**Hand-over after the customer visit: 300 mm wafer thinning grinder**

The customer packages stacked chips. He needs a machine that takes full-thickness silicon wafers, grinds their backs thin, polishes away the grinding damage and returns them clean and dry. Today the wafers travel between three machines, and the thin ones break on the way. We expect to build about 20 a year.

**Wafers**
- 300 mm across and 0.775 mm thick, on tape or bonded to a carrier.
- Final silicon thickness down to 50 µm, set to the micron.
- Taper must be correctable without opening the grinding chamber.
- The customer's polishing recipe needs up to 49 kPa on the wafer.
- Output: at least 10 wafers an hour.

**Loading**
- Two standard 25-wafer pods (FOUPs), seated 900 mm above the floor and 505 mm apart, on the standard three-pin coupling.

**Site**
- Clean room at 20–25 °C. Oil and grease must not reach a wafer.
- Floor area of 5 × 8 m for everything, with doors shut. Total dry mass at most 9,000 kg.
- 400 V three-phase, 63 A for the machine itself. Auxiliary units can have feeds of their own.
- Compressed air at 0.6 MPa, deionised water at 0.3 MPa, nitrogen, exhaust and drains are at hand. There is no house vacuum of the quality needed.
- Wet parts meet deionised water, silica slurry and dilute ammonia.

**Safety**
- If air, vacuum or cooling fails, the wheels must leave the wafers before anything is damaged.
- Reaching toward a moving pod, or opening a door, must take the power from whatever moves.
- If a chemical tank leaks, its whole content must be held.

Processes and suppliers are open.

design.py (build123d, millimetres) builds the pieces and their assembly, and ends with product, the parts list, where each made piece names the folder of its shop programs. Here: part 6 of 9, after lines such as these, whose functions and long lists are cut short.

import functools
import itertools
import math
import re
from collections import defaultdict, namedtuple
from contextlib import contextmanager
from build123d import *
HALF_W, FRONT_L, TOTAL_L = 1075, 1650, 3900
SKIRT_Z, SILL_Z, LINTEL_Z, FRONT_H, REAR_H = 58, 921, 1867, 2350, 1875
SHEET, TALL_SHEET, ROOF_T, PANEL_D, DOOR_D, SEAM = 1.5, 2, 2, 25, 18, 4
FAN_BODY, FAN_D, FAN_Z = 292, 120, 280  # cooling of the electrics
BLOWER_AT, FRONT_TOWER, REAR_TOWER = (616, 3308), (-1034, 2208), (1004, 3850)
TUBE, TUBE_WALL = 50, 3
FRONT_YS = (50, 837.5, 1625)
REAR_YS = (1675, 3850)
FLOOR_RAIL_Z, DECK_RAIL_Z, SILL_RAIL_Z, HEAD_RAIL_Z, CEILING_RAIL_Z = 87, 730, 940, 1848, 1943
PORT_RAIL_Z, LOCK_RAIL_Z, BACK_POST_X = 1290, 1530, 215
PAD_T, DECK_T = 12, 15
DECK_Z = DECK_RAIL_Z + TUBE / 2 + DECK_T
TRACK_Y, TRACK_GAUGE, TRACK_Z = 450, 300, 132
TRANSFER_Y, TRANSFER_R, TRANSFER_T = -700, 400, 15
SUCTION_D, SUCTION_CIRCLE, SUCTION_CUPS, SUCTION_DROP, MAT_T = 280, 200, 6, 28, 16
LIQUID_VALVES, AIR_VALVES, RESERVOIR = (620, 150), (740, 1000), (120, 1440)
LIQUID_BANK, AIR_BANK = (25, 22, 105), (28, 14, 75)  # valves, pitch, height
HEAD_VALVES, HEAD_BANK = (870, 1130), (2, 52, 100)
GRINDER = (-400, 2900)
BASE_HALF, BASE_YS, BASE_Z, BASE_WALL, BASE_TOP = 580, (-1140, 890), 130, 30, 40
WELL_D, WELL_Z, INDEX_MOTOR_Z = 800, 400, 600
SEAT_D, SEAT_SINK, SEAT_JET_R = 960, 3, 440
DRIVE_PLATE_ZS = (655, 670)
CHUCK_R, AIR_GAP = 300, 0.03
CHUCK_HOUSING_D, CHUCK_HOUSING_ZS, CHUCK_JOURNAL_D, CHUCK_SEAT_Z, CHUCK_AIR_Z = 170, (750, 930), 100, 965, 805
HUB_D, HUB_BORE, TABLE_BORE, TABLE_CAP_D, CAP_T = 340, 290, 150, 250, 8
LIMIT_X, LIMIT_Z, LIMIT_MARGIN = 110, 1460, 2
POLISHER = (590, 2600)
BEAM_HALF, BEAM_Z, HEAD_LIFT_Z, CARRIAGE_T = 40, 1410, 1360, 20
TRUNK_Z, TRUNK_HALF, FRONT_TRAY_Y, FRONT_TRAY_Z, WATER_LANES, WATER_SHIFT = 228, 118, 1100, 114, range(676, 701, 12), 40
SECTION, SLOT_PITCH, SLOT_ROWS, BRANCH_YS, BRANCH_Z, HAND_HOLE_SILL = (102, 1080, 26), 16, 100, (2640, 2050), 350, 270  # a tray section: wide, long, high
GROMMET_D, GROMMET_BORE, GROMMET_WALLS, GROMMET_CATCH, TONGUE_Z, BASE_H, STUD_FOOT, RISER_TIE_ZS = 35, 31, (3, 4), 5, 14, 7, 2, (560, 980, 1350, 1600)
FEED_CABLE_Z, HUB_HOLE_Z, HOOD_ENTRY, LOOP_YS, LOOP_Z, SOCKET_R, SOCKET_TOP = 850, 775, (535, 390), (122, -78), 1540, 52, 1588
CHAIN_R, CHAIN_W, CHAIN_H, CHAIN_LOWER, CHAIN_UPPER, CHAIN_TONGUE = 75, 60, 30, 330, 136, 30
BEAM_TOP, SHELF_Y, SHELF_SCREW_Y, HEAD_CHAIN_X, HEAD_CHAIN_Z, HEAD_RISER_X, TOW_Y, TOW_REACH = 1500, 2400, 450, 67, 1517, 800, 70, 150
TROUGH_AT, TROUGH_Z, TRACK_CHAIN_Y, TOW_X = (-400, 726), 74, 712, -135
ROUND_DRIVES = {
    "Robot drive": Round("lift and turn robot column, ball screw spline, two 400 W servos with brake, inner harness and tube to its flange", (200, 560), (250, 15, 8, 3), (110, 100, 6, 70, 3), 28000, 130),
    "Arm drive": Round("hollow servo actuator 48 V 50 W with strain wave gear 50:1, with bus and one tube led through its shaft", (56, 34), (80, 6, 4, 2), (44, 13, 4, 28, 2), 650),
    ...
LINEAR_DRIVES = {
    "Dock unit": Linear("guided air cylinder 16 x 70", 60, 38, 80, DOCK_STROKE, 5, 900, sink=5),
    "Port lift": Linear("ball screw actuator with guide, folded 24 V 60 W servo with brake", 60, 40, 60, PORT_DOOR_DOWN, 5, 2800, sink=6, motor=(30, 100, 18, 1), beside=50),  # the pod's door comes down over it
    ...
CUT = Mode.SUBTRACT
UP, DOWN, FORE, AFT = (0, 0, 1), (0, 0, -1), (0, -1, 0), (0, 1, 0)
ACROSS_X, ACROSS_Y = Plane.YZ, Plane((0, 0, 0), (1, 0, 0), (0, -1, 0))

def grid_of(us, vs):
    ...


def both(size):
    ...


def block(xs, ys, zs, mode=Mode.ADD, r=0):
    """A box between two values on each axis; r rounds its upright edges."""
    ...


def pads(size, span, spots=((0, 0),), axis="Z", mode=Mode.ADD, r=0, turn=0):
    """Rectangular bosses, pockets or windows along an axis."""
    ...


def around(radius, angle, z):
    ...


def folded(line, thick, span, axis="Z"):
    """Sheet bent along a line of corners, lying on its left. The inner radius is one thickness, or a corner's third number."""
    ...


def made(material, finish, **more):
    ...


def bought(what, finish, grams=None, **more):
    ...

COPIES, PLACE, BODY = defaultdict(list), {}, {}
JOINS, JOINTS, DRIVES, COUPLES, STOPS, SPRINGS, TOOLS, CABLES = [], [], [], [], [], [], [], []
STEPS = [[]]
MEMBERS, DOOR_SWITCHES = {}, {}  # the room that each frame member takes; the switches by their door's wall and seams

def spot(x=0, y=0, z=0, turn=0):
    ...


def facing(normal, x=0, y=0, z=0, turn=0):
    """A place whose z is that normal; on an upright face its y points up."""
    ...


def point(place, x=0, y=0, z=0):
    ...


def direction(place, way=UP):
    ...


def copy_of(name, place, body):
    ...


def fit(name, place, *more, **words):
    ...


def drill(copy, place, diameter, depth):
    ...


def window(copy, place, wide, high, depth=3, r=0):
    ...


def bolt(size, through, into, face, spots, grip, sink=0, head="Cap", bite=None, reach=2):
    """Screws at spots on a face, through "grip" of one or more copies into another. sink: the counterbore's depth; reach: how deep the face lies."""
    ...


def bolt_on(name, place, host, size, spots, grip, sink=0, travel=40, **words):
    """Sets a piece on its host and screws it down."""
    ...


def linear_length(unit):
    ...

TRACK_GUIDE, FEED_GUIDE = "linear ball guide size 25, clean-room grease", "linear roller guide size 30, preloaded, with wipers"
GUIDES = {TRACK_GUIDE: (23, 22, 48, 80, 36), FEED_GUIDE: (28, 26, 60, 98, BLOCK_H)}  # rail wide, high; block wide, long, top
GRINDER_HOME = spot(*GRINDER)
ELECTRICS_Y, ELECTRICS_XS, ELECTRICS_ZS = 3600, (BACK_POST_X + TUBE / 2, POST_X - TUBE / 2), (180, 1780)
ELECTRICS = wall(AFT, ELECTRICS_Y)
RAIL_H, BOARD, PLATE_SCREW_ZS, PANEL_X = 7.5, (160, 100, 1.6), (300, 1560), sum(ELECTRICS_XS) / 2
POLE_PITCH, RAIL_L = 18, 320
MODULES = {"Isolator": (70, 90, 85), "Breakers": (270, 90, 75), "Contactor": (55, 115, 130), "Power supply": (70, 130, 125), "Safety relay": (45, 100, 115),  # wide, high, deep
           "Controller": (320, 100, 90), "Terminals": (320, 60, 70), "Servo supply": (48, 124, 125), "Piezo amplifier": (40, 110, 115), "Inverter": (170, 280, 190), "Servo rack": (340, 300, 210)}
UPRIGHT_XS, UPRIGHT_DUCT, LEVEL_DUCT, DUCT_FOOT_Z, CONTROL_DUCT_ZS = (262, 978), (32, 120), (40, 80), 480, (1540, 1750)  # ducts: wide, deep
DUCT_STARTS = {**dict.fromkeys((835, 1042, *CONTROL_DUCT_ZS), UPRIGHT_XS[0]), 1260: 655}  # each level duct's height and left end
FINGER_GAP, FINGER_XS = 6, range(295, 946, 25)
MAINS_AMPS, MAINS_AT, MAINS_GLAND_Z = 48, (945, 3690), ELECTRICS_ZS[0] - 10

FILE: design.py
@bought("open energy chain 24 x 54 R75, clean-room grade, with end brackets", "black plastic", 600, material="PA66")
def make_energy_chain():
    """As it lies: two straight runs along -x from a half turn. Its links are drawn as one body"""
    with BuildPart() as part:
        for (inner, outer), half, mode in ((both(CHAIN_H / 2), CHAIN_W / 2, Mode.ADD), ((3 - CHAIN_H / 2, CHAIN_H / 2 + 1), CHAIN_W / 2 - 3, CUT)):
            with BuildSketch(ACROSS_Y.offset(half)) as side:
                with Locations((0, CHAIN_R)):
                    Circle(CHAIN_R + outer)
                    Circle(CHAIN_R + inner, mode=CUT)
                    Rectangle(2 * CHAIN_R, 4 * CHAIN_R, align=(Align.MAX, Align.CENTER), mode=CUT)
                for long, z in ((CHAIN_LOWER, -outer), (CHAIN_UPPER, 2 * CHAIN_R + inner)):
                    with Locations((-long, z)):
                        Rectangle(long, outer - inner, align=(Align.MIN, Align.MIN))
            extrude(side.sketch, 2 * half, dir=AFT, mode=mode)
        block((-CHAIN_LOWER - CHAIN_TONGUE, 10 - CHAIN_LOWER), both(CHAIN_W / 2), (-CHAIN_H / 2, 3 - CHAIN_H / 2))
    return part.part


@made("stainless steel 304", "stainless steel")
def make_tow_bracket():
    """On the track's carriage; it reaches down between the cheeks of the chain."""
    foot, under, middle = TRACK_Z + GUIDES[TRACK_GUIDE][4] + DECK_T, TROUGH_Z + CHAIN_H / 2 + 2 * CHAIN_R + 9, TRACK_CHAIN_Y - TRACK_Y
    with BuildPart() as part:
        folded([(148, foot), (180, foot), (180, under + 24), (middle - 24, under + 24), (middle - 24, under), (middle + 22, under)], 2, both(18), "X")
        pads((8, 4), (under, under + 2), [(0, middle + side) for side in both(11)], mode=CUT)
    return part.part


def cable_tray(frame, back):
    """It runs from the electrics to the front module, through the polisher's bed and clear of it."""
    x, sill = POLISHER[0], FLOOR_RAIL_Z + TUBE / 2 + 2
    tray = fit("Cable tray", spot(x), way=FORE, travel=ELECTRICS_Y - FRONT_L)
    frame.bolt(6, tray, spot(x, REAR_YS[0], sill), [(0, 0)], 2, head="Button")
    bolt(4, back, tray, ELECTRICS(x, TRUNK_Z - 18), [(0, 0)], 2.5, head="Button", bite=4)


def front_trays(frame):
    for k in (-0.5, 0.5, 1.5):
        tray = fit("Tray section", spot(POLISHER[0] + k * SECTION[0], FRONT_TRAY_Y, FRONT_TRAY_Z - 2))
        JOINS.extend([tray, frame.near(spot(0, y, FLOOR_RAIL_Z)), "weld"] for y in (TRACK_Y + 200, FRONT_YS[2]))


def chain_shelves(column):
    for turn in (0, 180):
        place = spot(POLISHER[0], SHELF_Y, BEAM_TOP, turn) * Pos(SECTION[0] / 2, 0)
        bolt_on("Tray section", place, column, 6, grid_of((20 - SECTION[0] / 2,), both(SHELF_SCREW_Y)), 2, head="Button")


def fix_chain(place, host):
    """Screws down the tongue at its fixed end."""
    chain = fit("Energy chain", place, host)
    bolt(4, chain, host, place * Pos(-CHAIN_LOWER - CHAIN_TONGUE / 2, 0, 3 - CHAIN_H / 2), grid_of((0,), both(CHAIN_W / 2 - 7)), 3, head="Button", bite=4)


def head_chain(number, home, carriage):
    arm = fit("Tow arm", home, carriage, way=FORE, travel=20)
    bolt(5, arm, carriage, home * facing(FORE, BEAM_HALF + 55, -TOW_Y - 3), grid_of((0,), (BEAM_Z + 10, BEAM_Z + 50)), 3, head="Button", bite=6)
    fix_chain(home * spot(HEAD_CHAIN_X, CHAIN_UPPER + 10 - TOW_Y, HEAD_CHAIN_Z, 90), f"Tray section-{number}")


def track_chain(frame, carriage):
    x, y, _ = point(PLACE[carriage])
    trough_ = fit("Tray section", spot(*TROUGH_AT, TROUGH_Z - 2, -90), frame.near(spot(0, TRACK_Y + 200, FLOOR_RAIL_Z)), "weld")
    fix_chain(spot(x + TOW_X - 20 - CHAIN_UPPER, TRACK_CHAIN_Y, TROUGH_Z + CHAIN_H / 2, 180), trough_)
    bracket = fit("Tow bracket", spot(x + TOW_X, y), carriage)
    bolt(5, bracket, carriage, PLACE[carriage] * Pos(TOW_X, 160, DECK_T + 2), grid_of(both(10), (0,)), 2, head="Button", bite=6)


# ======== Harnesses

Cable = namedtuple("Cable", "kind d")
SERVO_CABLE, TORQUE_CABLE = Cable("4x0.75+2x0.34+2x0.14 screened servo robot cable 600 V", 9), Cable("4x2.5+2x0.34+2x0.14 screened servo cable 600 V", 12)
SPINDLE_CABLE, MAINS_CABLE = Cable("4x4+2x0.5 screened chain cable 600 V", 13), Cable("5x16 cable 600 V", 22.5)
NODE_CABLE, ETHERNET = Cable("4x0.75+2x0.34 screened twisted pair chain cable", 8), Cable("Cat6 screened patch cable", 6)
BUS_CABLE, SENSOR_CABLE, SAFETY_CABLE = Cable("4x0.5 screened twisted pair chain cable", 6.5), Cable("3x0.25 chain cable", 4.3), Cable("4x0.34 flex cable", 5)
TUBE_4, TUBE_6, TUBE_8, TUBE_10 = (Cable(f"PU hose {outside}x{bore}", outside) for outside, bore in ((4, 2.5), (6, 4), (8, 5), (10, 6.5)))
# How far a plug stands out, and the size of its socket. The cable leaves an angled plug at seven tenths of that.
PLUGS = {"M8": (30, 8), "M12": (40, 12), "M12 power": (46, 12), "M17": (52, 17), "M23": (64, 23), "LC": (34, (7, 7)), "RJ45": (22, (12, 9)), "USB-A": (24, (13, 6)), "HDMI": (30, (15, 6)),
         "pluggable 3.81": (10, 3.81), "pluggable 5.08": (10, 5.08), "ferrule": (5, 0), "ring M6": (11, 0), "spade 4.8": (12, 0), "spade 6.3": (12, 0)}
PHASES, EARTH_CORE = (("L1", "brown"), ("L2", "black"), ("L3", "grey")), "green-yellow"
LOOMS, HOLDER_TRAVEL = [], 60


def plug_kind(by):
    return max((kind for kind in PLUGS if by.startswith(kind)), key=len, default=None)


def way_length(points, rounding):
    """Along corners that are rounded as far as their legs allow."""
    legs = [b - a for a, b in zip(points, points[1:]) if (b - a).length > 0.5]
    room = [leg.length * (1 if k in (0, len(legs) - 1) else 0.5) for k, leg in enumerate(legs)]
    total = sum(leg.length for leg in legs)
    for k, (a, b) in enumerate(zip(legs, legs[1:])):
        turn, reach = math.radians(a.get_angle(b)), min(room[k], room[k + 1], rounding)
        total -= reach * (2 - turn / math.tan(turn / 2)) if turn > 0.01 else 0
    return total


def rank_of(copy, steps):
    """The numbers of the steps that lead to the one that puts a copy."""
    for k, entry in enumerate(steps):
        inner = () if copy in entry.get("put", ()) else rank_of(copy, entry.get("steps", ()))
        if inner is not None:
            return k, *inner


def stage_of(copy):
    """The main step that puts a copy, or builds its sub-assembly."""
    stage, *inner = rank_of(copy, STEPS[0])
    return stage - (copy.startswith("@") and not inner)


def meeting(*copies):
    """The step at which two copies come together: that of the later one, or of the sub-assembly that brings it."""
    steps, (early, late) = STEPS[0], sorted(rank_of(copy, STEPS[0]) for copy in copies)
    while early[0] == late[0] and len(late) > 1:
        steps, early, late = steps[late[0]]["steps"], early[1:], late[1:]
    entry = steps[late[0]]
    return "@" + entry["group"] if "group" in entry else entry["put"][-1]


def holder(name, place, host, how, before):
    """Fits a small holder ahead of the step that puts "before", or right after its host if that comes later."""
    copy = copy_of(name, place, BODY[host])
    *groups, k = rank_of(host, STEPS[0]) if stage_of(host) >= stage_of(before) else (stage_of(before) - 1,)
    steps = functools.reduce(lambda steps, n: steps[n]["steps"], groups, STEPS[0])
    steps.insert(k + 1, {"put": [copy], "from": direction(place), "travel": HOLDER_TRAVEL})
    JOINS.append([copy, host, how])
    return copy


def member_at(at):
    return min(MEMBERS, key=lambda copy: sum(max(a - v, v - b, 0) ** 2 for v, (a, b) in zip(at, MEMBERS[copy])))


def seat(at, normal, along):
    return Location(Plane(tuple(at), tuple(along), tuple(normal)))


def neat(vector, digits=1):
    return [round(v, digits) + 0 for v in vector]

class Harness:
    """A tree of runs between ends and holds, laid right after the step that puts a copy. Its holders go in ahead of that, or of the copy that would hide them."""

    def __init__(self, name, after, hidden_by=None):
        self.name, self.after, self.before, self.ends, self.holds, self.runs, self.wires, self.cables = name, after, hidden_by or after, {}, {}, [], [], []
        self.nodes, self.normals, self.lines = {}, {}, []  # where a free length starts and which way; each seat's normal; each line's two ends and diameter
        LOOMS.append(self)

    def place(self, node):
        return tuple(self.nodes[node][0])

    def end(self, name, copy, by, at, out, **more):
        """Terminals, leads, fittings and rings."""
        stands = PLUGS.get(plug_kind(by), (0,))[0]
        self.ends[name] = {"on": copy, "by": by, "at": neat(at), "out": neat(out, 3), **{word: neat(v, 3) if word in ("row", "exit") else v for word, v in more.items()}}
        turn = Vector(more["exit"]) if "exit" in more else None
        self.nodes[name] = (Vector(at) + Vector(out) * stands * 0.7 + turn * stands * 0.2, turn) if turn else (Vector(at) + Vector(out) * stands, Vector(out))
        return name

    def plug(self, name, copy, by, place, **more):
        """A plug, and its socket in a bought unit."""
        size = PLUGS[plug_kind(by)][1]
        size = (size * int(by.split()[-1]), 8) if by.startswith("pluggable") else size
        window(copy, place, *size, 2) if isinstance(size, tuple) else drill(copy, place, size, 2)
        row = Vector(direction(place)).cross(Vector(more["exit"])) if "exit" in more else direction(place, (1, 0, 0))
        return self.end(name, copy, by, point(place), direction(place), row=row, **more)

    def strip(self, name, at, along):
        """Where a cable's jacket ends and its cores go on singly."""
        self.ends[name], self.nodes[name] = {"by": "strip", "at": neat(at), "along": neat(along)}, (Vector(at), Vector(along))
        return name

    def site(self, x, y):
        """Where a cable goes on below the floor."""
        self.ends["site"], self.nodes["site"] = {"by": "open", "at": neat((x, y, 0)), "out": list(UP)}, (Vector(x, y, 0), Vector(UP))
        return "site"

    def fitting(self, name, copy, at, out, **more):
        return self.end(name, copy, "fitting", at, out, **more)

    def stud(self, name, host, at, normal, out):
        """A ring terminal on an earth stud of its own."""
        place = seat(at, normal, out)
        return self.end(name, holder("Earth stud", place, host, "weld", self.before), "ring M6", point(place, z=STUD_FOOT), out, row=normal)

    def hold(self, at, along, normal=None, **how):
        """Without "how", a loose breakout. "along" points on, the way its runs are listed."""
        name = f"h{len(self.holds) + 1}"
        self.holds[name], self.nodes[name], self.normals[name] = how, (Vector(at), Vector(along).normalized()), Vector(normal or (0, 0, 0))
        return name

    def tie(self, copy, at, normal, along):
        """Round a bridge or tongue, or through a tray's slots."""
        return self.hold(at, along, normal, tie=copy)

    def base(self, host, at, normal, along, before=None):
        """On a tie base of its own. Without a host, that sits on the nearest frame member."""
        place = seat(at, normal, along)
        return self.tie(holder("Tie base", place, host or member_at(at), "glue", before or self.before), point(place, z=BASE_H), normal, along)

    def grommet(self, host, at, normal, along, up=UP, thick=GROMMET_WALLS[0], before=None):
        """Through a wall, and tied to the grommet's tongue on the side of the normal. A plate is counterbored from behind; thick sheet is notched for the short catches."""
        place = seat(at, normal, Vector(up).cross(Vector(normal)))
        drill(host, place, GROMMET_D + 0.5, thick)
        if thick > GROMMET_WALLS[1]:
            drill(host, place * Pos(0, 0, -thick) * Rot(180, 0, 0), GROMMET_D + 7, thick - GROMMET_WALLS[0])
        elif thick > GROMMET_WALLS[0]:
            window(host, place * Rot(0, 0, -45), GROMMET_D + 3, GROMMET_CATCH + 1, thick)
        place *= Pos(0, 0, max(GROMMET_WALLS[0] - thick, 0))  # in thin sheet it is drawn up against its catches
        return self.tie(holder("Grommet", place, host, "snap", before or self.before), point(place, 0, -GROMMET_BORE / 2, TONGUE_Z), up, along)

    def run(self, *stops, **words):
        """Ends and holds in turn. Between two of them stand the corners of the way, and the free length where a joint needs slack."""
        self.runs.append((stops, {"in" if word == "within" else word: v for word, v in words.items()}))

    def wire(self, net, start, end, size, colour, amps=0):
        self.wires.append([net, start, end, f"{size} mm2 {colour}", *([amps] if amps else [])])
        self.lines.append((start.split(".")[0], end.split(".")[0], 1 + 1.6 * math.sqrt(size)))

    def cable(self, cable, start, end, cores=(), **more):
        self.cables.append({**cable._asdict(), "from": start, "to": end, **({"cores": [list(core) for core in cores]} if cores else {}), **more})
        self.lines.append((start.split(".")[0], end.split(".")[0], cable.d))

    def spans(self, stops):
        marks = [k for k, stop in enumerate(stops) if isinstance(stop, str)]
        return [(stops[a], stops[a + 1 : b], stops[b]) for a, b in zip(marks, marks[1:])]

    def bundles(self):
        """The diameters of the lines that pass each end and hold, and each span between two of them."""
        links, passing = defaultdict(list), defaultdict(list)
        for a, _, b in itertools.chain(*(self.spans(stops) for stops, _ in self.runs)):
            links[a].append(b)
            links[b].append(a)
        for start, end, diameter in self.lines:
            ways = [[start]]
            while ways[0][-1] != end:
                way = ways.pop(0)
                ways += [way + [node] for node in links[way[-1]] if node not in way]
            for node in (*ways[0], *map(frozenset, zip(ways[0], ways[0][1:]))):
                passing[node].append(diameter)
        return passing

    def entry(self):
        passing = self.bundles()
        across = {node: sum(ds) if len(ds) < 3 else 1.2 * math.hypot(*ds) for node, ds in passing.items() if node in self.nodes}
        at = {node: start + self.normals[node] * (across[node] / 2 + 0.3) if node in self.holds else start for node, (start, _) in self.nodes.items()}

        def lead_out(node, toward, sign):
            """A straight start along the plug or hold, unless the next corner lies that way."""
            way, gap = self.nodes[node][1], toward - at[node]
            way = way if node in self.ends else way * (math.copysign(1, way.dot(gap)) if abs(way.dot(gap)) > 0.2 * gap.length else sign)
            return [] if way.get_angle(gap) < 8 else [at[node] + way * min(0.35 * gap.length, 70)]

        runs = []
        for stops, words in self.runs:
            for a, between, b in self.spans(stops):
                corners, given = [Vector(c) for c in between if not isinstance(c, (int, float))], [c for c in between if isinstance(c, (int, float))]
                way = [at[a], *lead_out(a, (corners or [at[b]])[0], 1), *corners, *lead_out(b, (corners or [at[a]])[-1], -1), at[b]]
                thickest = min(max(passing[a]), max(passing[b]))
                rounding = 100 if not {"in", "dressed"} & set(words) else max(5 * thickest, 30) if self.cables and not self.wires else 2 * thickest
                free = round(given[0]) if given else math.ceil(way_length(way, rounding) * 1.005 + thickest / 4)
                cover = {"cover": "ties"} if len(passing[frozenset((a, b))]) > 3 else {}
                runs.append({"via": [a, free, *map(neat, corners), b], **(words or cover)})
        holds = {node: {**how, "at": neat(at[node]), "along": neat(self.nodes[node][1], 3)} for node, how in self.holds.items()}
        for node in (*self.ends.values(), *holds.values()):  # what sits on another piece is plugged or tied when the two meet
            copy = node.get("on") or node.get("tie")
            if copy and rank_of(meeting(copy, self.after), STEPS[0]) != rank_of(self.after, STEPS[0]):
                node.setdefault("after", meeting(copy, self.after))
        return {"name": self.name, "after": self.after, "ends": self.ends, "holds": holds, "runs": runs, "wires": self.wires, "cables": self.cables}


def shifted(at, x=0, y=0, z=0):
    return at[0] + x, at[1] + y, at[2] + z


def underside(case, x=0, y=0):
    """A place on the far end of a round drive's case, facing away from it."""
    return PLACE[case] * facing(DOWN, x, y, -ROUND_DRIVES[case.rpartition(" ")[0]].case[1])


def motor_back(case):
    """The back of a linear unit's motor."""
    unit = LINEAR_DRIVES[case.rpartition(" ")[0]]
    side, long, neck, end = unit.motor
    way = -1 if unit.beside else 1
    return PLACE[case] * facing((end * way, 0, 0), end * (linear_length(unit) / 2 + (neck + long) * way), unit.beside, side / 2)


# ======== Wiring of the electrics

PLATE, DUCTS, STRIP, CONTROLLER, RELAY = "Mounting plate-1", "Wiring ducts-1", "Terminals-1", "Controller-1", "Safety relay-1"
TOP, BOTTOM, CONTROL_SIDE, POWER_SIDE = 1, -1, *UPRIGHT_XS
DUCT_DEPTHS = itertools.cycle((22, 46, 64, 34, 56))
DECKS = 22, 45  # depths of the terminal strip's two tiers
# Where the groups of the terminal strip start
MAINS_WAYS, EARTH_WAYS, BLOWER_WAYS, FILTER_WAYS, FAN_WAYS, FUSED_WAYS, FRONT_WAYS, SWING_WAYS, WAY = 100, 35, -30, -6, 12, -90, -120, (-156, -138), 6


def row(labels, start, pitch=WAY, depth=40):
    """Terminals side by side, by their distance from the module's middle and from its plate."""
    return {str(label): (start + pitch * k, depth) for k, label in enumerate(labels.split() if isinstance(labels, str) else labels)}


def poles(labels, middle=0, depth=40):
    return row(labels, middle - POLE_PITCH, POLE_PITCH, depth)


def breaker(number, labels="2 4 6"):
    return poles(labels, 3 * POLE_PITCH * (number - 3))


def tiers(upper, lower, start):
    return row(upper, start, depth=DECKS[1]) | row(lower, start, depth=DECKS[0])


def three_phase(size, amps, start="2 4 6", end="L1 L2 L3"):
    return [(net, a, b, size, colour, amps) for (net, colour), a, b in zip(PHASES, start.split(), end.split())]


def direct_current(net, size, amps, plus="+", minus="-"):
    return [(net, plus, "+", size, "dark blue", amps), ("GND", minus, "-", size, "blue-white", amps)]


class PanelHarness(Harness):
    """A harness that starts in the ducts of the mounting plate."""

    def __init__(self, name, after):
        super().__init__(name, after)
        self.ports = {}  # where each end or hold meets the middle of its duct

    def into_duct(self, name, x, depth, z, face, wide):
        """Breaks the fingers out of the nearest duct above or below."""
        level = min((level for level, start in DUCT_STARTS.items() if x > start and (level - z) * face > 0), key=lambda level: abs(level - z))
        left, right = max(u for u in FINGER_XS if u <= max(x - wide / 2, FINGER_XS[0])), min(u for u in FINGER_XS if u >= min(x + wide / 2, FINGER_XS[-1]))
        window(DUCTS, facing((0, 0, -face), (left + right) / 2, ELECTRICS_Y + LEVEL_DUCT[1] / 2 + 1, level - face * LEVEL_DUCT[0] / 2), right - left + FINGER_GAP, LEVEL_DUCT[1] - 14, 2)
        self.ports[name] = x, ELECTRICS_Y + depth, level
        return name

    def edge(self, copy, face):
        x, _, z = point(PLACE[copy])
        return x, z + face * MODULES[copy.rpartition("-")[0]][1] / 2

    def terminals(self, name, copy, face, pins):
        (x, z), (us, depths) = self.edge(copy, face), zip(*pins.values())
        u, depth = (min(us) + max(us)) / 2, (min(depths) + max(depths)) / 2
        self.end(name, copy, "ferrule", (x + u, ELECTRICS_Y + depth, z), (0, 0, face), pins={label: [x + a, ELECTRICS_Y + b, z] for label, (a, b) in pins.items()})
        return self.into_duct(name, x + u, depth, z, face, max(us) - min(us) + 12)

    def socket(self, name, copy, by, face, u, depth=45, turn=0, **more):
        x, z = self.edge(copy, face)
        self.plug(name, copy, by, facing((0, 0, face), x + u, ELECTRICS_Y + depth, z, turn), **more)
        return self.into_duct(name, x + u, depth, z, face, 20)

    def board(self, name, reference, face, u):
        x, _, z = point(PLACE["Interlock board-1"])
        self.ends[name] = {"board": "Interlock board-1", "ref": reference}
        self.nodes[name] = Vector(x + u, ELECTRICS_Y + 25, z + face * (BOARD[1] / 2 + 2)), Vector(0, 0, face)
        return self.into_duct(name, x + u, 30, z, face, 20)

    def fork(self, at, along):
        name = self.hold(at, along)
        self.ports[name] = at
        return name

    def duct_foot(self, side, depth):
        """A tie on the plate's flange, under an upright duct."""
        inward = math.copysign(1, PANEL_X - side)
        name = self.base(PLATE, (ELECTRICS_XS[inward < 0] + 2.5 * inward, ELECTRICS_Y + depth, DUCT_FOOT_Z - 40), (inward, 0, 0), DOWN)
        self.ports[name] = side, ELECTRICS_Y + depth, DUCT_FOOT_Z
        return name

    def duct_exit(self, x, z):
        """Through the back of a duct and the plate."""
        drill(DUCTS, ELECTRICS(x, z) * Pos(0, 0, 2), GROMMET_D + 4, 2)
        name = self.grommet(PLATE, (x, ELECTRICS_Y - 2.5, z), FORE, FORE)
        self.ports[name] = x, ELECTRICS_Y + 55, z - 6
        return name

    def ducted(self, start, end, side=CONTROL_SIDE):
        a, b, lane = self.ports[start], self.ports[end], ELECTRICS_Y + next(DUCT_DEPTHS)
        upright = [(side, p[1] if abs(p[0] - side) < 70 else lane, p[2]) for p in (a, b) if p[0] != side and abs(a[2] - b[2]) > 10]
        corners = [a, *upright, b]
        self.run(start, *[c for c in corners if all((Vector(c) - self.nodes[node][0]).length > 1 for node in (start, end))], end, within=DUCTS)

    def join(self, start, end, rows):
        for net, a, b, *wire in rows:
            self.wire(net, f"{start}.{a}", f"{end}.{b}", *wire)


def panel_wires(name, side, source, *loads):
    """Single wires from one group of terminals (module, edge, terminals) to one or more others, each with its wires. They are laid on the bench."""
    h = PanelHarness(name, DUCTS)
    start = trunk_end = h.terminals("from", *source)
    if len(loads) > 1:
        toward = math.copysign(1, side - PANEL_X)
        trunk_end = h.fork((side - 60 * toward, *h.ports[start][1:]), (toward, 0, 0))
        h.ducted(start, trunk_end)
    for number, (*load, rows) in enumerate(loads, 1):
        end = (h.board if len(load) == 3 and load[0].startswith("J") else h.terminals)(f"to{number}", *load)
        h.ducted(trunk_end, end, side)
        h.join(start, end, rows)


def mains_wiring(after, frames):
    """Supply, isolator, the two contactors in series, breakers and earth."""
    h, (x, y) = PanelHarness("Mains supply", after), MAINS_AT
    cores = [*PHASES, ("N", "blue"), ("PE", EARTH_CORE)]
    floor, gland = h.site(x, y), h.hold((x, y, MAINS_GLAND_Z + 15), UP, by="Mains gland-1")
    strip = h.terminals("strip", STRIP, BOTTOM, row([net for net, _ in cores[:-1]], MAINS_WAYS, 12, 35))
    earth = h.terminals("earth", STRIP, BOTTOM, row("PE", EARTH_WAYS + 30))  # its core is the longest, and lets go last
    h.run(floor, MAINS_GLAND_Z + 16, gland, 75, h.strip("jacket", (x, y, MAINS_GLAND_Z + 90), UP))
    for end in (strip, earth):
        h.run("jacket", (x, y, MAINS_GLAND_Z + 150), (POWER_SIDE, y, DUCT_FOOT_Z - 60), (POWER_SIDE, *h.ports[end][1:]), h.ports[end], end, within=DUCTS)
        h.join("jacket", end, [(net, net, net, 16, colour, MAINS_AMPS * net.startswith("L")) for net, colour in cores if (net == "PE") == (end == earth)])
    h.cable(MAINS_CABLE, floor, "jacket", [(net, net, net, colour, MAINS_AMPS * net.startswith("L")) for net, colour in cores])

    power = lambda name, *more: panel_wires(name, POWER_SIDE, *more)
    line, load, feed = poles("1 3 5"), poles("2 4 6"), breaker(5, "L1 L2 L3")
    power("Isolator feed", (STRIP, TOP, row("L1 L2 L3", MAINS_WAYS, 12, 35)), ("Isolator-1", TOP, line, three_phase(16, MAINS_AMPS, "L1 L2 L3", "1 3 5")))
    power("First contactor", ("Isolator-1", BOTTOM, poles("2 4 6", depth=28)), ("Contactor-1", BOTTOM, load, three_phase(16, MAINS_AMPS, end="2 4 6")))
    power("Second contactor", ("Contactor-1", TOP, line), ("Contactor-2", TOP, line, three_phase(16, MAINS_AMPS, "1 3 5", "1 3 5")))
    power("Drives' busbar", ("Contactor-2", BOTTOM, load), ("Breakers-1", TOP, feed, three_phase(16, MAINS_AMPS)))
    power("Auxiliaries' busbar", ("Isolator-1", BOTTOM, poles("2 4 6", depth=58)), ("Breakers-2", TOP, feed, three_phase(10, 4)))
    for number, (name, copy, middle, size, amps) in enumerate((("Rough inverter", "Inverter-1", -50, 4, 12), ("Fine inverter", "Inverter-2", -50, 4, 12),
                                                               ("First rack", "Servo rack-1", 110, 6, 18), ("Second rack", "Servo rack-2", 110, 6, 21)), 1):
        power(name + " feed", ("Breakers-1", BOTTOM, breaker(number)), (copy, TOP, poles("L1 L2 L3", middle), three_phase(size, amps)))
    power("Servo supply feed", ("Breakers-1", BOTTOM, breaker(5)), ("Servo supply-1", TOP, row("L1 L2 L3", -14, 9), three_phase(1.5, 1)))
    power("Control supply feed", ("Breakers-2", BOTTOM, breaker(1)), ("Power supply-1", BOTTOM, row("L1 L2 L3", -14, 9), three_phase(1.5, 1)))
    power("Blower breaker", ("Breakers-2", BOTTOM, breaker(3)), (STRIP, BOTTOM, row("L1 L2 L3", BLOWER_WAYS), three_phase(1.5, 0.6)))
    power("Filter unit breaker", ("Breakers-2", BOTTOM, breaker(4, "2")), (STRIP, BOTTOM, row("L1", FILTER_WAYS), three_phase(1.5, 1.6, "2")))
    power("Fan breaker", ("Breakers-2", BOTTOM, breaker(5, "2")), (STRIP, BOTTOM, row("L1", FAN_WAYS), three_phase(1.5, 0.4, "2")))
    earthed = ("Inverter-1", TOP, -14, 10), ("Inverter-2", TOP, -14, 10), ("Servo rack-1", TOP, 150, 10), ("Servo rack-2", TOP, 150, 10), ("Power supply-1", BOTTOM, 22, 1.5)
    power("Earth wires", (STRIP, TOP, row(range(1, 6), EARTH_WAYS, 10)), *[(copy, face, row("PE", u), [("PE", k, "PE", size, EARTH_CORE)]) for k, (copy, face, u, size) in enumerate(earthed, 1)])
    power("Servo supply earth", (STRIP, TOP, row("6", EARTH_WAYS + 50)), ("Servo supply-1", TOP, row("PE", 16), [("PE", 6, "PE", 1.5, EARTH_CORE)]))

    h, rail_top = PanelHarness("Frame earth", after), FLOOR_RAIL_Z + TUBE / 2
    back_rail = frames[1].near(spot(PANEL_X, REAR_YS[1], FLOOR_RAIL_Z))
    strip, foot = h.terminals("strip", STRIP, BOTTOM, row("PE", EARTH_WAYS + 50)), h.duct_foot(POWER_SIDE, 105)
    stud = h.stud("frame", back_rail, (POWER_SIDE - 60, REAR_YS[1], rail_top), UP, FORE)
    h.ducted(strip, foot, POWER_SIDE)
    h.run(foot, (POWER_SIDE, ELECTRICS_Y + 160, 340), h.base(PLATE, (ELECTRICS_XS[1] - 2.5, ELECTRICS_Y + 170, 240), (-1, 0, 0), DOWN), stud)
    h.wire("PE", "strip.PE", "frame.1", 16, EARTH_CORE)
    h = Harness("Front module earth", after, "Wet deck-1")
    h.run(*[h.stud(name, frame.near(spot(0, y, FLOOR_RAIL_Z)), (x, y, rail_top), UP, (out, 0, 0))
            for name, frame, x, y, out in (("front", frames[0], 300, FRONT_YS[2], 1), ("rear", frames[1], 440, REAR_YS[0], -1))])
    h.wire("PE", "front.1", "rear.1", 16, EARTH_CORE)
    h, inside = Harness("Electrics door earth", after), TOTAL_L - SHEET
    h.run(h.stud("frame", back_rail, (BACK_POST_X + 160, REAR_YS[1], rail_top), UP, (-1, 0, 0)), 260, (BACK_POST_X + 70, REAR_YS[1] + 10, rail_top + 40),
          h.stud("door", "Electrics door-1", (BACK_POST_X + 70, inside, 300), FORE, DOWN))
    h.wire("PE", "frame.1", "door.1", 4, "flex " + EARTH_CORE)


def control_wiring():
    """24 V and 48 V through the strip's fuse terminals, the safety relay's outputs, and the fieldbus."""
    control = lambda name, *more: panel_wires(name, CONTROL_SIDE, *more)
    supply = lambda u: row("+ -", u)
    control("24 V feed", ("Power supply-1", TOP, row("+ -", -5, 10)), (STRIP, TOP, tiers("+", "-", FUSED_WAYS + 8 * WAY), direct_current("+24V", 4, 20)))
    control("48 V feed", ("Servo supply-1", BOTTOM, row("+ -", -5, 10)), (STRIP, BOTTOM, tiers("+", "-", FRONT_WAYS + 2 * WAY), direct_current("+48V", 2.5, 10)))
    loads = ((CONTROLLER, BOTTOM, supply(-150), 1.5, 5), (RELAY, BOTTOM, supply(-17), 0.75, 1.5), ("J4", TOP, 55, 0.5, 0.1), ("Piezo amplifier-1", BOTTOM, row("+ -", -3, depth=66), 0.75, 1.3),
             ("Servo rack-1", TOP, supply(-155), 1.5, 3), ("Servo rack-2", TOP, supply(-155), 1.5, 3))
    rows = [direct_current("+24V", size, amps, f"+{k}", f"-{k}") for k, (*_, size, amps) in enumerate(loads, 1)]
    rows[2] = [("+24V>SUPPLY", "+3", 1, *rows[2][0][3:]), ("GND", "-3", 2, *rows[2][1][3:])]
    numbers = range(1, len(loads) + 1)
    control("24 V branches", (STRIP, TOP, tiers([f"+{k}" for k in numbers], [f"-{k}" for k in numbers], FUSED_WAYS)), *[(*load[:3], wires) for load, wires in zip(loads, rows)])

    signal = lambda net, a, b, amps=0.05: (net, a, b, 0.5, "dark blue", amps)
    for k in (1, 2):  # each contactor has an output of its own, and reports back by its mirror contact
        control(f"Contactor {k} coil", (RELAY, BOTTOM, row(f"{k}4 A2 Y{k}1 Y{k}2", -4, 7, 15 + 20 * k)),
                (f"Contactor-{k}", TOP, row("A1 A2 21 22", -15, 10, 66), [signal(f"K{k}", f"{k}4", "A1", 0.3), ("GND", "A2", "A2", 0.5, "blue-white", 0.3),
                                                                         signal(f"K{k} TEST", f"Y{k}1", 21), signal(f"K{k} OPEN", f"Y{k}2", 22)]))
    drives = ("Inverter-1", 8), ("Inverter-2", 8), ("Servo rack-1", -125), ("Servo rack-2", -125)
    outputs = {pin: at for tier, depth in ((34, 50), (44, 62), (0, 74)) for pin, at in row([f"{tier}/{k}" for k in range(1, 5)], -12, depth=depth).items()}
    control("Safe torque off", (RELAY, TOP, outputs),
            *[(copy, TOP, row("STO1 STO2 COM", u), [signal("STO A", f"34/{k}", "STO1"), signal("STO B", f"44/{k}", "STO2"), ("GND", f"0/{k}", "COM", 0.5, "blue-white", 0.1)]) for k, (copy, u) in enumerate(drives, 1)])
    control("Safety reset", (RELAY, BOTTOM, row("S34 Y32", 8, depth=72)), (CONTROLLER, BOTTOM, row("Q1 I1", -125), [signal("RESET", "S34", "Q1"), signal("SAFE", "Y32", "I1")]))
    control("Interlock enable", (CONTROLLER, TOP, row("I2 M", 135)), ("J5", TOP, -55, [signal("ENABLE", "I2", 1), ("GND", "M", 2, 0.5, "blue-white", 0.05)]))
    for k, (name, ways) in enumerate(zip(("STONE", "CONDITIONER"), SWING_WAYS), 1):
        cores = ("CAN_H", 0.5, "white", 0.05), ("CAN_L", 0.5, "blue", 0.05), ("M+", 0.75, "dark blue", 1.7), ("M-", 0.75, "dark blue", 1.7)
        control(name.capitalize() + " signals", (STRIP, TOP, tiers("CAN_H M+", "CAN_L M-", ways + WAY)),
                (CONTROLLER, BOTTOM, row("CAN_H CAN_L M+ M-", 30 * k - 130), [(f"{name} {pin}", pin, pin, *wire) for pin, *wire in cores]))
    line = ((CONTROLLER, BOTTOM, None, (-25,)), ("Piezo amplifier-1", BOTTOM, (-9,), (9,)), ("Inverter-1", TOP, (48,), (70,)), ("Inverter-2", TOP, (48,), (70,)),
            ("Servo rack-1", TOP, (-70,), (-45,)), ("Servo rack-2", TOP, (-70,), None))
    for number, ((first, face, _, out), (second, other, into, _)) in enumerate(zip(line, line[1:]), 1):
        h = PanelHarness(f"Fieldbus {number}", DUCTS)
        h.ducted(h.socket("out", first, "RJ45", face, *out, keyed="marked OUT"), h.socket("in", second, "RJ45", other, *into, keyed="marked IN"))
        h.cable(ETHERNET, "out", "in")


def single_phase(amps, a="L N PE", b="L N PE"):
    return [(net, *pins, colour, load) for (net, colour, load), *pins in zip((("L1", "brown", amps), ("N", "blue", amps), ("PE", EARTH_CORE, 0)), a.split(), b.split())]


def motor_cores(amps, a="U V W PE", b="U V W PE", name=""):
    cores = [(f"{name} {phase}" if name else net, colour, amps) for phase, (net, colour) in zip("UVW", PHASES)] + [("PE", EARTH_CORE, 0)]
    return [(net, *pins, colour, load) for (net, colour, load), *pins in zip(cores, a.split(), b.split())]


def fan_wiring(after):
    """The door's fan, and the blower and the tower on the roof."""
    h, inside = PanelHarness("Electrics fan", after), TOTAL_L - SHEET
    strip, foot = h.terminals("strip", STRIP, TOP, row("L N PE", FAN_WAYS)), h.duct_foot(CONTROL_SIDE, 105)
    x, y, z = point(PLACE["Filter fan-1"], FAN_BODY / 2, 90, -25)
    h.ducted(strip, foot)
    fixed = h.base(PLATE, (ELECTRICS_XS[0] + 2.5, REAR_YS[1] - 5, 520), (1, 0, 0), UP)
    h.run(foot, (CONTROL_SIDE, ELECTRICS_Y + 105, 385), (CONTROL_SIDE - 8, REAR_YS[1] - 5, 385), fixed, 330, (CONTROL_SIDE + 10, REAR_YS[1], 640), (BACK_POST_X + 150, inside - 12, 640),
          h.base("Electrics door-1", (BACK_POST_X + 150, inside, 500), FORE, DOWN), h.end("fan", "Filter fan-1", "ferrule", (x, y, z), (-1, 0, 0), pitch=6, row=UP))
    h.cable(Cable("3x1.5 flex cable", 7.5), strip, "fan", single_phase(0.4, b="1 2 3"))

    h, (x, y) = PanelHarness("Blower", after), (BLOWER_AT[0] + 10, BLOWER_AT[1] + 80)
    strip, way_out = h.terminals("strip", STRIP, TOP, row("U V W PE", BLOWER_WAYS)), h.duct_exit(x, max(DUCT_STARTS))
    drill("Spindle roof-1", spot(x, y, REAR_H), 24, ROOF_T)
    h.ducted(strip, way_out, POWER_SIDE)
    h.run(way_out, (x, y, max(DUCT_STARTS) - 10), h.plug("blower", "Blower-1", "M12 power 4", facing(DOWN, x, y, REAR_H), keyed="S-coded, 630 V"))
    h.cable(Cable("4x1.5 cable 600 V", 8), strip, "blower", motor_cores(0.6, b="1 2 3 4"))

    h, (x, y) = PanelHarness("Rear tower", after), (REAR_TOWER[0] - 10, REAR_TOWER[1] - 29)
    outputs = h.terminals("outputs", CONTROLLER, TOP, row("1 2 3 4 5", 95))
    drill("Spindle roof-1", spot(x, y, REAR_H), 8, ROOF_T)
    way_out = h.into_duct(h.base(PLATE, (ELECTRICS_XS[1] - 2.5, ELECTRICS_Y + 170, max(DUCT_STARTS)), (-1, 0, 0), AFT), POWER_SIDE, 45, 1700, TOP, 0)
    window(DUCTS, ELECTRICS(POWER_SIDE + 3, max(DUCT_STARTS)) * Pos(0, 0, UPRIGHT_DUCT[1]), 20, 20)
    h.ducted(outputs, way_out)
    h.run(way_out, h.end("tower", "Tower foot-2", "lead", (x, y, REAR_H), DOWN))
    h.cable(TOWER_CABLE, outputs, "tower", tower_cores("REAR"))


TOWER_CABLE = Cable("5x0.25 cable", 5)


def tower_cores(name, lamps=4, first=1):
    colours = ("red", "yellow", "green", "blue")[:lamps]
    return [("GND", str(first), "1", "black", 0.2), *[(f"{name} {colour.upper()}", str(first + k), str(k + 1), colour, 0.05) for k, colour in enumerate(colours, 1)]]


# ======== Wiring and air lines of grinder and polisher

TRAY, OVERHEAD_TRAY, JUNCTION_BOX, GRINDER_BED = "Cable tray-1", "Overhead tray-1", "Junction box-1", "Grinder base-1"
SHELVES, FRONT_TRAYS, TROUGH = ("Tray section-1", "Tray section-2"), ("Tray section-3", "Tray section-4"), "Tray section-6"
LEFTWARD, RIGHTWARD = (-1, 0, 0), (1, 0, 0)
# Lanes of the rear and front trays, left to right: signals, motors, air; the water lines lie beyond these
LANE = {"signals": 486, "index": 509, "transfer": 530, "dry motors": 550, "wet motors": 574, "platen": 597, "paddle": 600, "rough gauge": 609, "fine gauges": 619,
        "rough spindle": 630, "fine spindle": 640, "heads": 651, "switches": 664}
FRONT_LANE = {"signals": 500, "index": 520, "transfer": 537, "dry motors": 553, "wet motors": 610, "paddle": 627, "rough gauge": 634, "fine gauges": 642, "rough spindle": 651, "fine spindle": 660, "heads": 670, "switches": 681}
TRAY_START, TRAY_END, FRONT_TRAY_START, FRONT_TRAY_END = 3500, 1900, 1400, 600
# Motors in the order of each rack's sockets, and their rated currents
RACKS = ({"rough feed": 1.9, "fine feed": 1.9, "index": 4.5, "chuck 1": 2.4, "chuck 2": 2.4, "chuck 3": 2.4, "transfer arm lift": 0.7, "transfer arm": 0.7,
          "shuttle": 0.4, "track": 1.2, "dry robot column lift": 1.2, "dry robot column": 1.2},
         {"wet robot column lift": 1.2, "wet robot column": 1.2, "cleaner 1 spin": 4, "cleaner 2 spin": 4, "platen": 10.5, "spare": 0, "head 1": 1.9, "head 1 lift": 1.6,
          "head 2": 1.9, "head 2 lift": 1.6, "head 1 traverse": 1.2, "head 2 traverse": 1.2})
BRAKED = "feed", "lift"


def inlet(copy):
    """The inner end of a fitting in the utility recess."""
    return point(PLACE[copy], z=-15)


def valve_port(place, bank, k, y=0):
    count, pitch, high = bank
    return place[0] + pitch * (k - (count - 1) / 2), place[1] + y, DECK_Z - DECK_T - high


liquid, air = functools.partial(valve_port, LIQUID_VALVES, LIQUID_BANK), functools.partial(valve_port, AIR_VALVES, AIR_BANK)
regulated = functools.partial(valve_port, HEAD_VALVES, HEAD_BANK)


def label(words):
    return words.replace(" ", "_")


def servo(h, axis, hold, plug, cable=SERVO_CABLE, way=()):
    """One cable from a socket under its rack carries a motor's power, brake and encoder."""
    number, rack = next((number, rack) for number, rack in enumerate(RACKS, 1) if axis in rack)
    column, tier = divmod(list(rack).index(axis), 2)
    place = PLACE[f"Servo rack-{number}"] * facing(FORE, 54 * (2.5 - column), -MODULES["Servo rack"][1] / 2, 80 + 70 * tier)
    h.run(h.plug(label(axis) + "_drive", f"Servo rack-{number}", "M17 8", place, keyed="numbered by axis"), *way, hold)
    net = axis.upper()
    cores = motor_cores(rack[axis], "1 4 3 2", "1 4 3 2", net) + [(net + " DATA+", "C", "C", "white 0.14 mm2", 0.1), (net + " DATA-", "D", "D", "violet 0.14 mm2", 0.1)]
    brake = [(net + " BRAKE+", "A", "A", "red 0.34 mm2", 0.4), (net + " BRAKE-", "B", "B", "blue 0.34 mm2", 0.4)]
    h.cable(cable, label(axis) + "_drive", plug, cores + brake * axis.endswith(BRAKED))


def motor_plug(h, axis, copy, place, **more):
    return h.plug(label(axis), copy, "M17 8", place, keyed="numbered by axis", **more)


def tray_at(lane, y):
    return TRAY if y > FRONT_L else FRONT_TRAYS[FRONT_LANE[lane] > POLISHER[0]]


def in_tray(h, lane, y, along=FORE):
    return h.tie(tray_at(lane, y), (LANE[lane], y, TRUNK_Z) if y > FRONT_L else (FRONT_LANE[lane], y, FRONT_TRAY_Z), UP, along)


def along_tray(h, lane, *ys, start=None):
    """Ties at these places of a lane, and the runs between them. It steps down from one tray to the other."""
    along = FORE if ys[0] > ys[-1] else AFT
    ties = [start or in_tray(h, lane, ys[0], along), *[in_tray(h, lane, y, along) for y in ys[1:]]]
    for (a, y), (b, v) in zip(zip(ties, ys), zip(ties[1:], ys[1:])):
        if (y > FRONT_L) == (v > FRONT_L):
            h.run(a, b, within=tray_at(lane, y), cover="ties")
        else:
            h.run(a, (LANE[lane], FRONT_L + 20, TRUNK_Z + 20), b)
    return ties


def to_grinder(h, lane, y, *ties):
    """From the tray through a hand hole of each bed, to a tie on the grinder's sill."""
    sill = h.base(GRINDER_BED, (GRINDER[0] + BASE_HALF - BASE_WALL / 2, y, HAND_HOLE_SILL), UP, LEFTWARD)
    for tie in ties:
        h.run(tie, (LANE[lane], y, HAND_HOLE_SILL + 55), (300, y, HAND_HOLE_SILL + 30), sill)
    return sill


def riser(h, number, x):
    """A tie on the back of the mounting plate."""
    return h.base(PLATE, (x, ELECTRICS_Y - 2.5, RISER_TIE_ZS[number - 1]), FORE, UP)


def valve(h, bank, k, y=0, **more):
    """The outlet of a valve, under its bank."""
    copy, port = {"air": ("Air valve bank-1", air), "vacuum": ("Liquid valve bank-1", liquid), "regulator": ("Head regulator-1", regulated)}[bank]
    return h.fitting(f"{bank}{k}{'ab'[y > 0] if y else ''}", copy, port(k, y), DOWN, **more)


def hoses_to_rear(h, lane, last, *valves):
    """From their valves down to the front tray, and along both trays to a last tie. Gives that, and the valves."""
    ends = [valve(h, *port) for port in valves]
    entry = {end: FRONT_TRAY_END if end.startswith("vacuum") else FRONT_TRAY_START for end in ends}
    ys = sorted({*entry.values(), FRONT_TRAY_START, TRAY_END, last})
    ties = dict(zip(ys, along_tray(h, lane, *ys)))
    for end, y in entry.items():
        h.run(end, (FRONT_LANE[lane], y - 130, FRONT_TRAY_Z + 30), ties[y])
    return ties[last], ends


def index_table_lines():
    """Chuck motors, bearing air and vacuum hang in a loop under the hollow index motor, and twist up its bore to a tie in the table.
    They are plugged before the table is lowered in."""
    h, (x, y) = Harness("Index table", "Union body-3"), GRINDER
    first, last = along_tray(h, "index", TRAY_START, 2800)
    from_valves, valves = hoses_to_rear(h, "index", 2400, *[("air", 19 + k) for k in range(3)], *[("vacuum", 18 + k) for k in range(3)], ("air", 18))
    sill, seat_air = to_grinder(h, "index", BRANCH_YS[0] - 30, last, from_valves), point(GRINDER_HOME, *around(SEAT_JET_R, -35, DECK_Z))
    drill(GRINDER_BED, spot(*seat_air[:2], DECK_Z - SEAT_SINK), 8, BASE_TOP - SEAT_SINK)
    h.run(sill, (seat_air[0] + 25, seat_air[1] - 20, WELL_Z - 80), h.fitting("seat", GRINDER_BED, shifted(seat_air, z=-BASE_TOP), DOWN))
    h.cable(TUBE_6, valves[6], "seat")
    under, spoke = WELL_Z - BASE_WALL, GRINDER_HOME * Rot(0, 0, -30)
    fixed = h.base(GRINDER_BED, point(spoke, 370, 0, under), DOWN, direction(spoke, LEFTWARD))
    clamp = h.grommet("Drive plate-1", (x, y, DRIVE_PLATE_ZS[1]), UP, UP, AFT, DRIVE_PLATE_ZS[1] - DRIVE_PLATE_ZS[0])
    h.run(sill, fixed, 820, point(spoke, 290, 0, under - 25), point(spoke, 130, 0, under - 150), (x, y, under - 130), clamp)
    plug = motor_plug(h, "index", "Index motor case-1", underside("Index motor case-1", 70, 70))
    h.run(fixed, point(spoke, 260, 0, under - 25), (x + 170, y + 20, under - 100), (x + 70, y + 70, under - 100), plug)
    servo(h, "index", first, plug)
    for number in (1, 2, 3):  # each way down through the drive plate serves one chuck's motor and the next one's vacuum
        spoke, turn, following = GRINDER_HOME * Rot(0, 0, 120 * number - 120), 120 * number - 210, number % 3 + 1
        drill("Table hub-1", spoke * facing((1, 0, 0), HUB_D / 2, 0, HUB_HOLE_Z), 30, 35)
        down = h.grommet("Drive plate-1", point(spoke, 270, 0, DRIVE_PLATE_ZS[1]), UP, DOWN, direction(spoke, (-1, 0, 0)), DRIVE_PLATE_ZS[1] - DRIVE_PLATE_ZS[0])
        h.run(clamp, point(spoke, 12, 0, HUB_HOLE_Z), point(spoke, 270, 0, HUB_HOLE_Z), down)
        place = underside(f"Chuck motor case-{number}")
        toward = (Vector(point(spoke, 270, 0, point(place)[2])) - place.position).normalized()
        plug = motor_plug(h, f"chuck {number}", f"Chuck motor case-{number}", place, exit=toward)
        h.run(down, point(spoke, 275, 15, WELL_Z + 38), plug)
        servo(h, f"chuck {number}", first, plug)
        union = point(PLACE[f"Union body-{following}"], z=55)
        h.run(down, point(spoke, 275, 10, union[2] - 75), shifted(union, z=-75), h.fitting(f"union{following}", f"Union body-{following}", union, DOWN))
        h.cable(TUBE_8, valves[2 + following], f"union{following}")
        spoke = GRINDER_HOME * Rot(0, 0, turn)
        drill("Table hub-1", spoke * facing((1, 0, 0), HUB_D / 2, 0, CHUCK_AIR_Z), 16, 35)
        bearing = h.fitting(f"bearing{number}", f"Chuck bearing-{number}", point(spoke, CHUCK_R - CHUCK_HOUSING_D / 2, 0, CHUCK_AIR_Z + 3), direction(spoke, (-1, 0, 0)))
        h.run(clamp, point(spoke, 12, 0, CHUCK_AIR_Z), bearing)
        h.cable(TUBE_6, valves[number - 1], bearing)


def transfer_lines(after):
    """The transfer drive takes each pad's vacuum up through its shaft."""
    h, case = Harness("Transfer drive", after), "Transfer drive case-1"
    first, last = along_tray(h, "transfer", TRAY_START, 2200)
    from_valves, valves = hoses_to_rear(h, "transfer", TRAY_END, *[("vacuum", k) for k in (21, 23, 24)])
    under = h.base(GRINDER_BED, (-170, GRINDER[1] - 572, HAND_HOLE_SILL + 60), FORE, LEFTWARD)
    h.run(to_grinder(h, "transfer", BRANCH_YS[1] - 20, last, from_valves), under)
    for axis, x in (("transfer arm lift", -25), ("transfer arm", 25)):
        place = underside(case, x, 25)
        h.run(under, (*point(place)[:2], HAND_HOLE_SILL + 20), motor_plug(h, axis, case, place))
        servo(h, axis, first, label(axis))
    for number, (start, angle) in enumerate(zip(valves, (0, -90, 180)), 1):
        at = point(underside(case, 22 * (number - 2), -30))
        h.run(under, (*at[:2], HAND_HOLE_SILL + 20), h.fitting(f"pad{number}", case, at, DOWN))
        h.cable(TUBE_6, start, f"pad{number}")
        tube, limb = Harness(f"Transfer pad {number}", "@transfer arm"), PLACE["Transfer arm-1"] * Rot(0, 0, angle)
        on_arm = [tube.base("Transfer arm-1", point(limb, r, 0, TRANSFER_T), UP, direction(limb, RIGHTWARD)) for r in (110, TRANSFER_R - 40)]
        port = point(PLACE[f"Transfer pad-{number}"], SUCTION_CIRCLE / 2, 0, 8 - SUCTION_DROP)
        tube.run(tube.end("shaft", "Transfer drive output-1", "lead", point(limb, 5), UP), point(limb, 5, 0, 45), *on_arm, shifted(port, z=50), tube.fitting("pad", f"Transfer pad-{number}", port, UP))
        tube.cable(TUBE_4, "shaft", "pad")


def platen_cable(after):
    h = Harness("Platen motor", after)
    first, last = along_tray(h, "platen", TRAY_START, 2800)
    place = underside("Platen motor case-1", LANE["platen"] - POLISHER[0], -90)
    h.run(last, motor_plug(h, "platen", "Platen motor case-1", place))
    servo(h, "platen", first, "platen", TORQUE_CABLE)

def to_columns(h, z, aside, *numbers):
    """Out through the plate's flange, along the bed's back, and up to a tie below each of these columns."""
    back = GRINDER[1] + BASE_YS[1]
    ties = [last := h.grommet(PLATE, (ELECTRICS_XS[0] + 2.5, back + 12, z), RIGHTWARD, LEFTWARD)]
    for number in range(1, max(numbers) + 1):
        x = point(PLACE[f"Column-{number}"], aside)[0]
        h.run(last, last := h.base(GRINDER_BED, (x + 200, back, z + 180), AFT, LEFTWARD))
        if number in numbers:
            ties.append(h.base(GRINDER_BED, (x, back, 690), AFT, UP))
            h.run(last, (x, back + 18, z + 180), ties[-1])
    return ties


def feed_lines(after):
    """Each feed motor is plugged before its column is set up."""
    h = Harness("Feed drives", "Feed motor case-1")
    way_out, *ties = to_columns(h, 220, -32, 1, 2)
    for number, (name, tie) in enumerate(zip(("rough", "fine"), ties), 1):
        column, case = PLACE[f"Column-{number}"], f"Feed motor case-{number}"
        plug = motor_plug(h, name + " feed", case, underside(case, -12), exit=AFT, after=case)
        h.run(tie, shifted(h.place(tie), 0, 45, FEED_CABLE_Z - 690), plug)
        servo(h, name + " feed", way_out, plug)
        limit = Harness(name.capitalize() + " feed limit", after)
        socket = PLACE["Servo rack-1"] * facing(FORE, 160 - 30 * number, -MODULES["Servo rack"][1] / 2, 195)
        inputs, (limit_out, tie) = limit.plug("inputs", "Servo rack-1", "pluggable 3.81 3", socket, fitted_in_place=True, keyed=f"coding pin {number}"), to_columns(limit, 400 - 60 * number, 24, number)
        limit.run(inputs, limit_out)
        limit.run(tie, shifted(limit.place(tie), 0, 25, FEED_CABLE_Z - 678), point(column, 18, 220, FEED_CABLE_Z + 12), point(column, LIMIT_X, 170, 1100), point(column, LIMIT_X, 90, LIMIT_Z),
                  limit.end("switch", f"Limit switch-{number}", "lead", point(column, LIMIT_X, 15, LIMIT_Z), AFT))
        limit.cable(SENSOR_CABLE, inputs, "switch", sensor_cores(name.upper() + " LIMIT", (1, 2, 3)))


def sensor_cores(net, pins=(1, 4, 3), own=(1, 4, 3)):
    return [(name, str(a), str(b), colour, amps) for (name, colour, amps), a, b in zip((("+24V", "brown", 0.06), (net, "black", 0.03), ("GND", "blue", 0.03)), pins, own)]
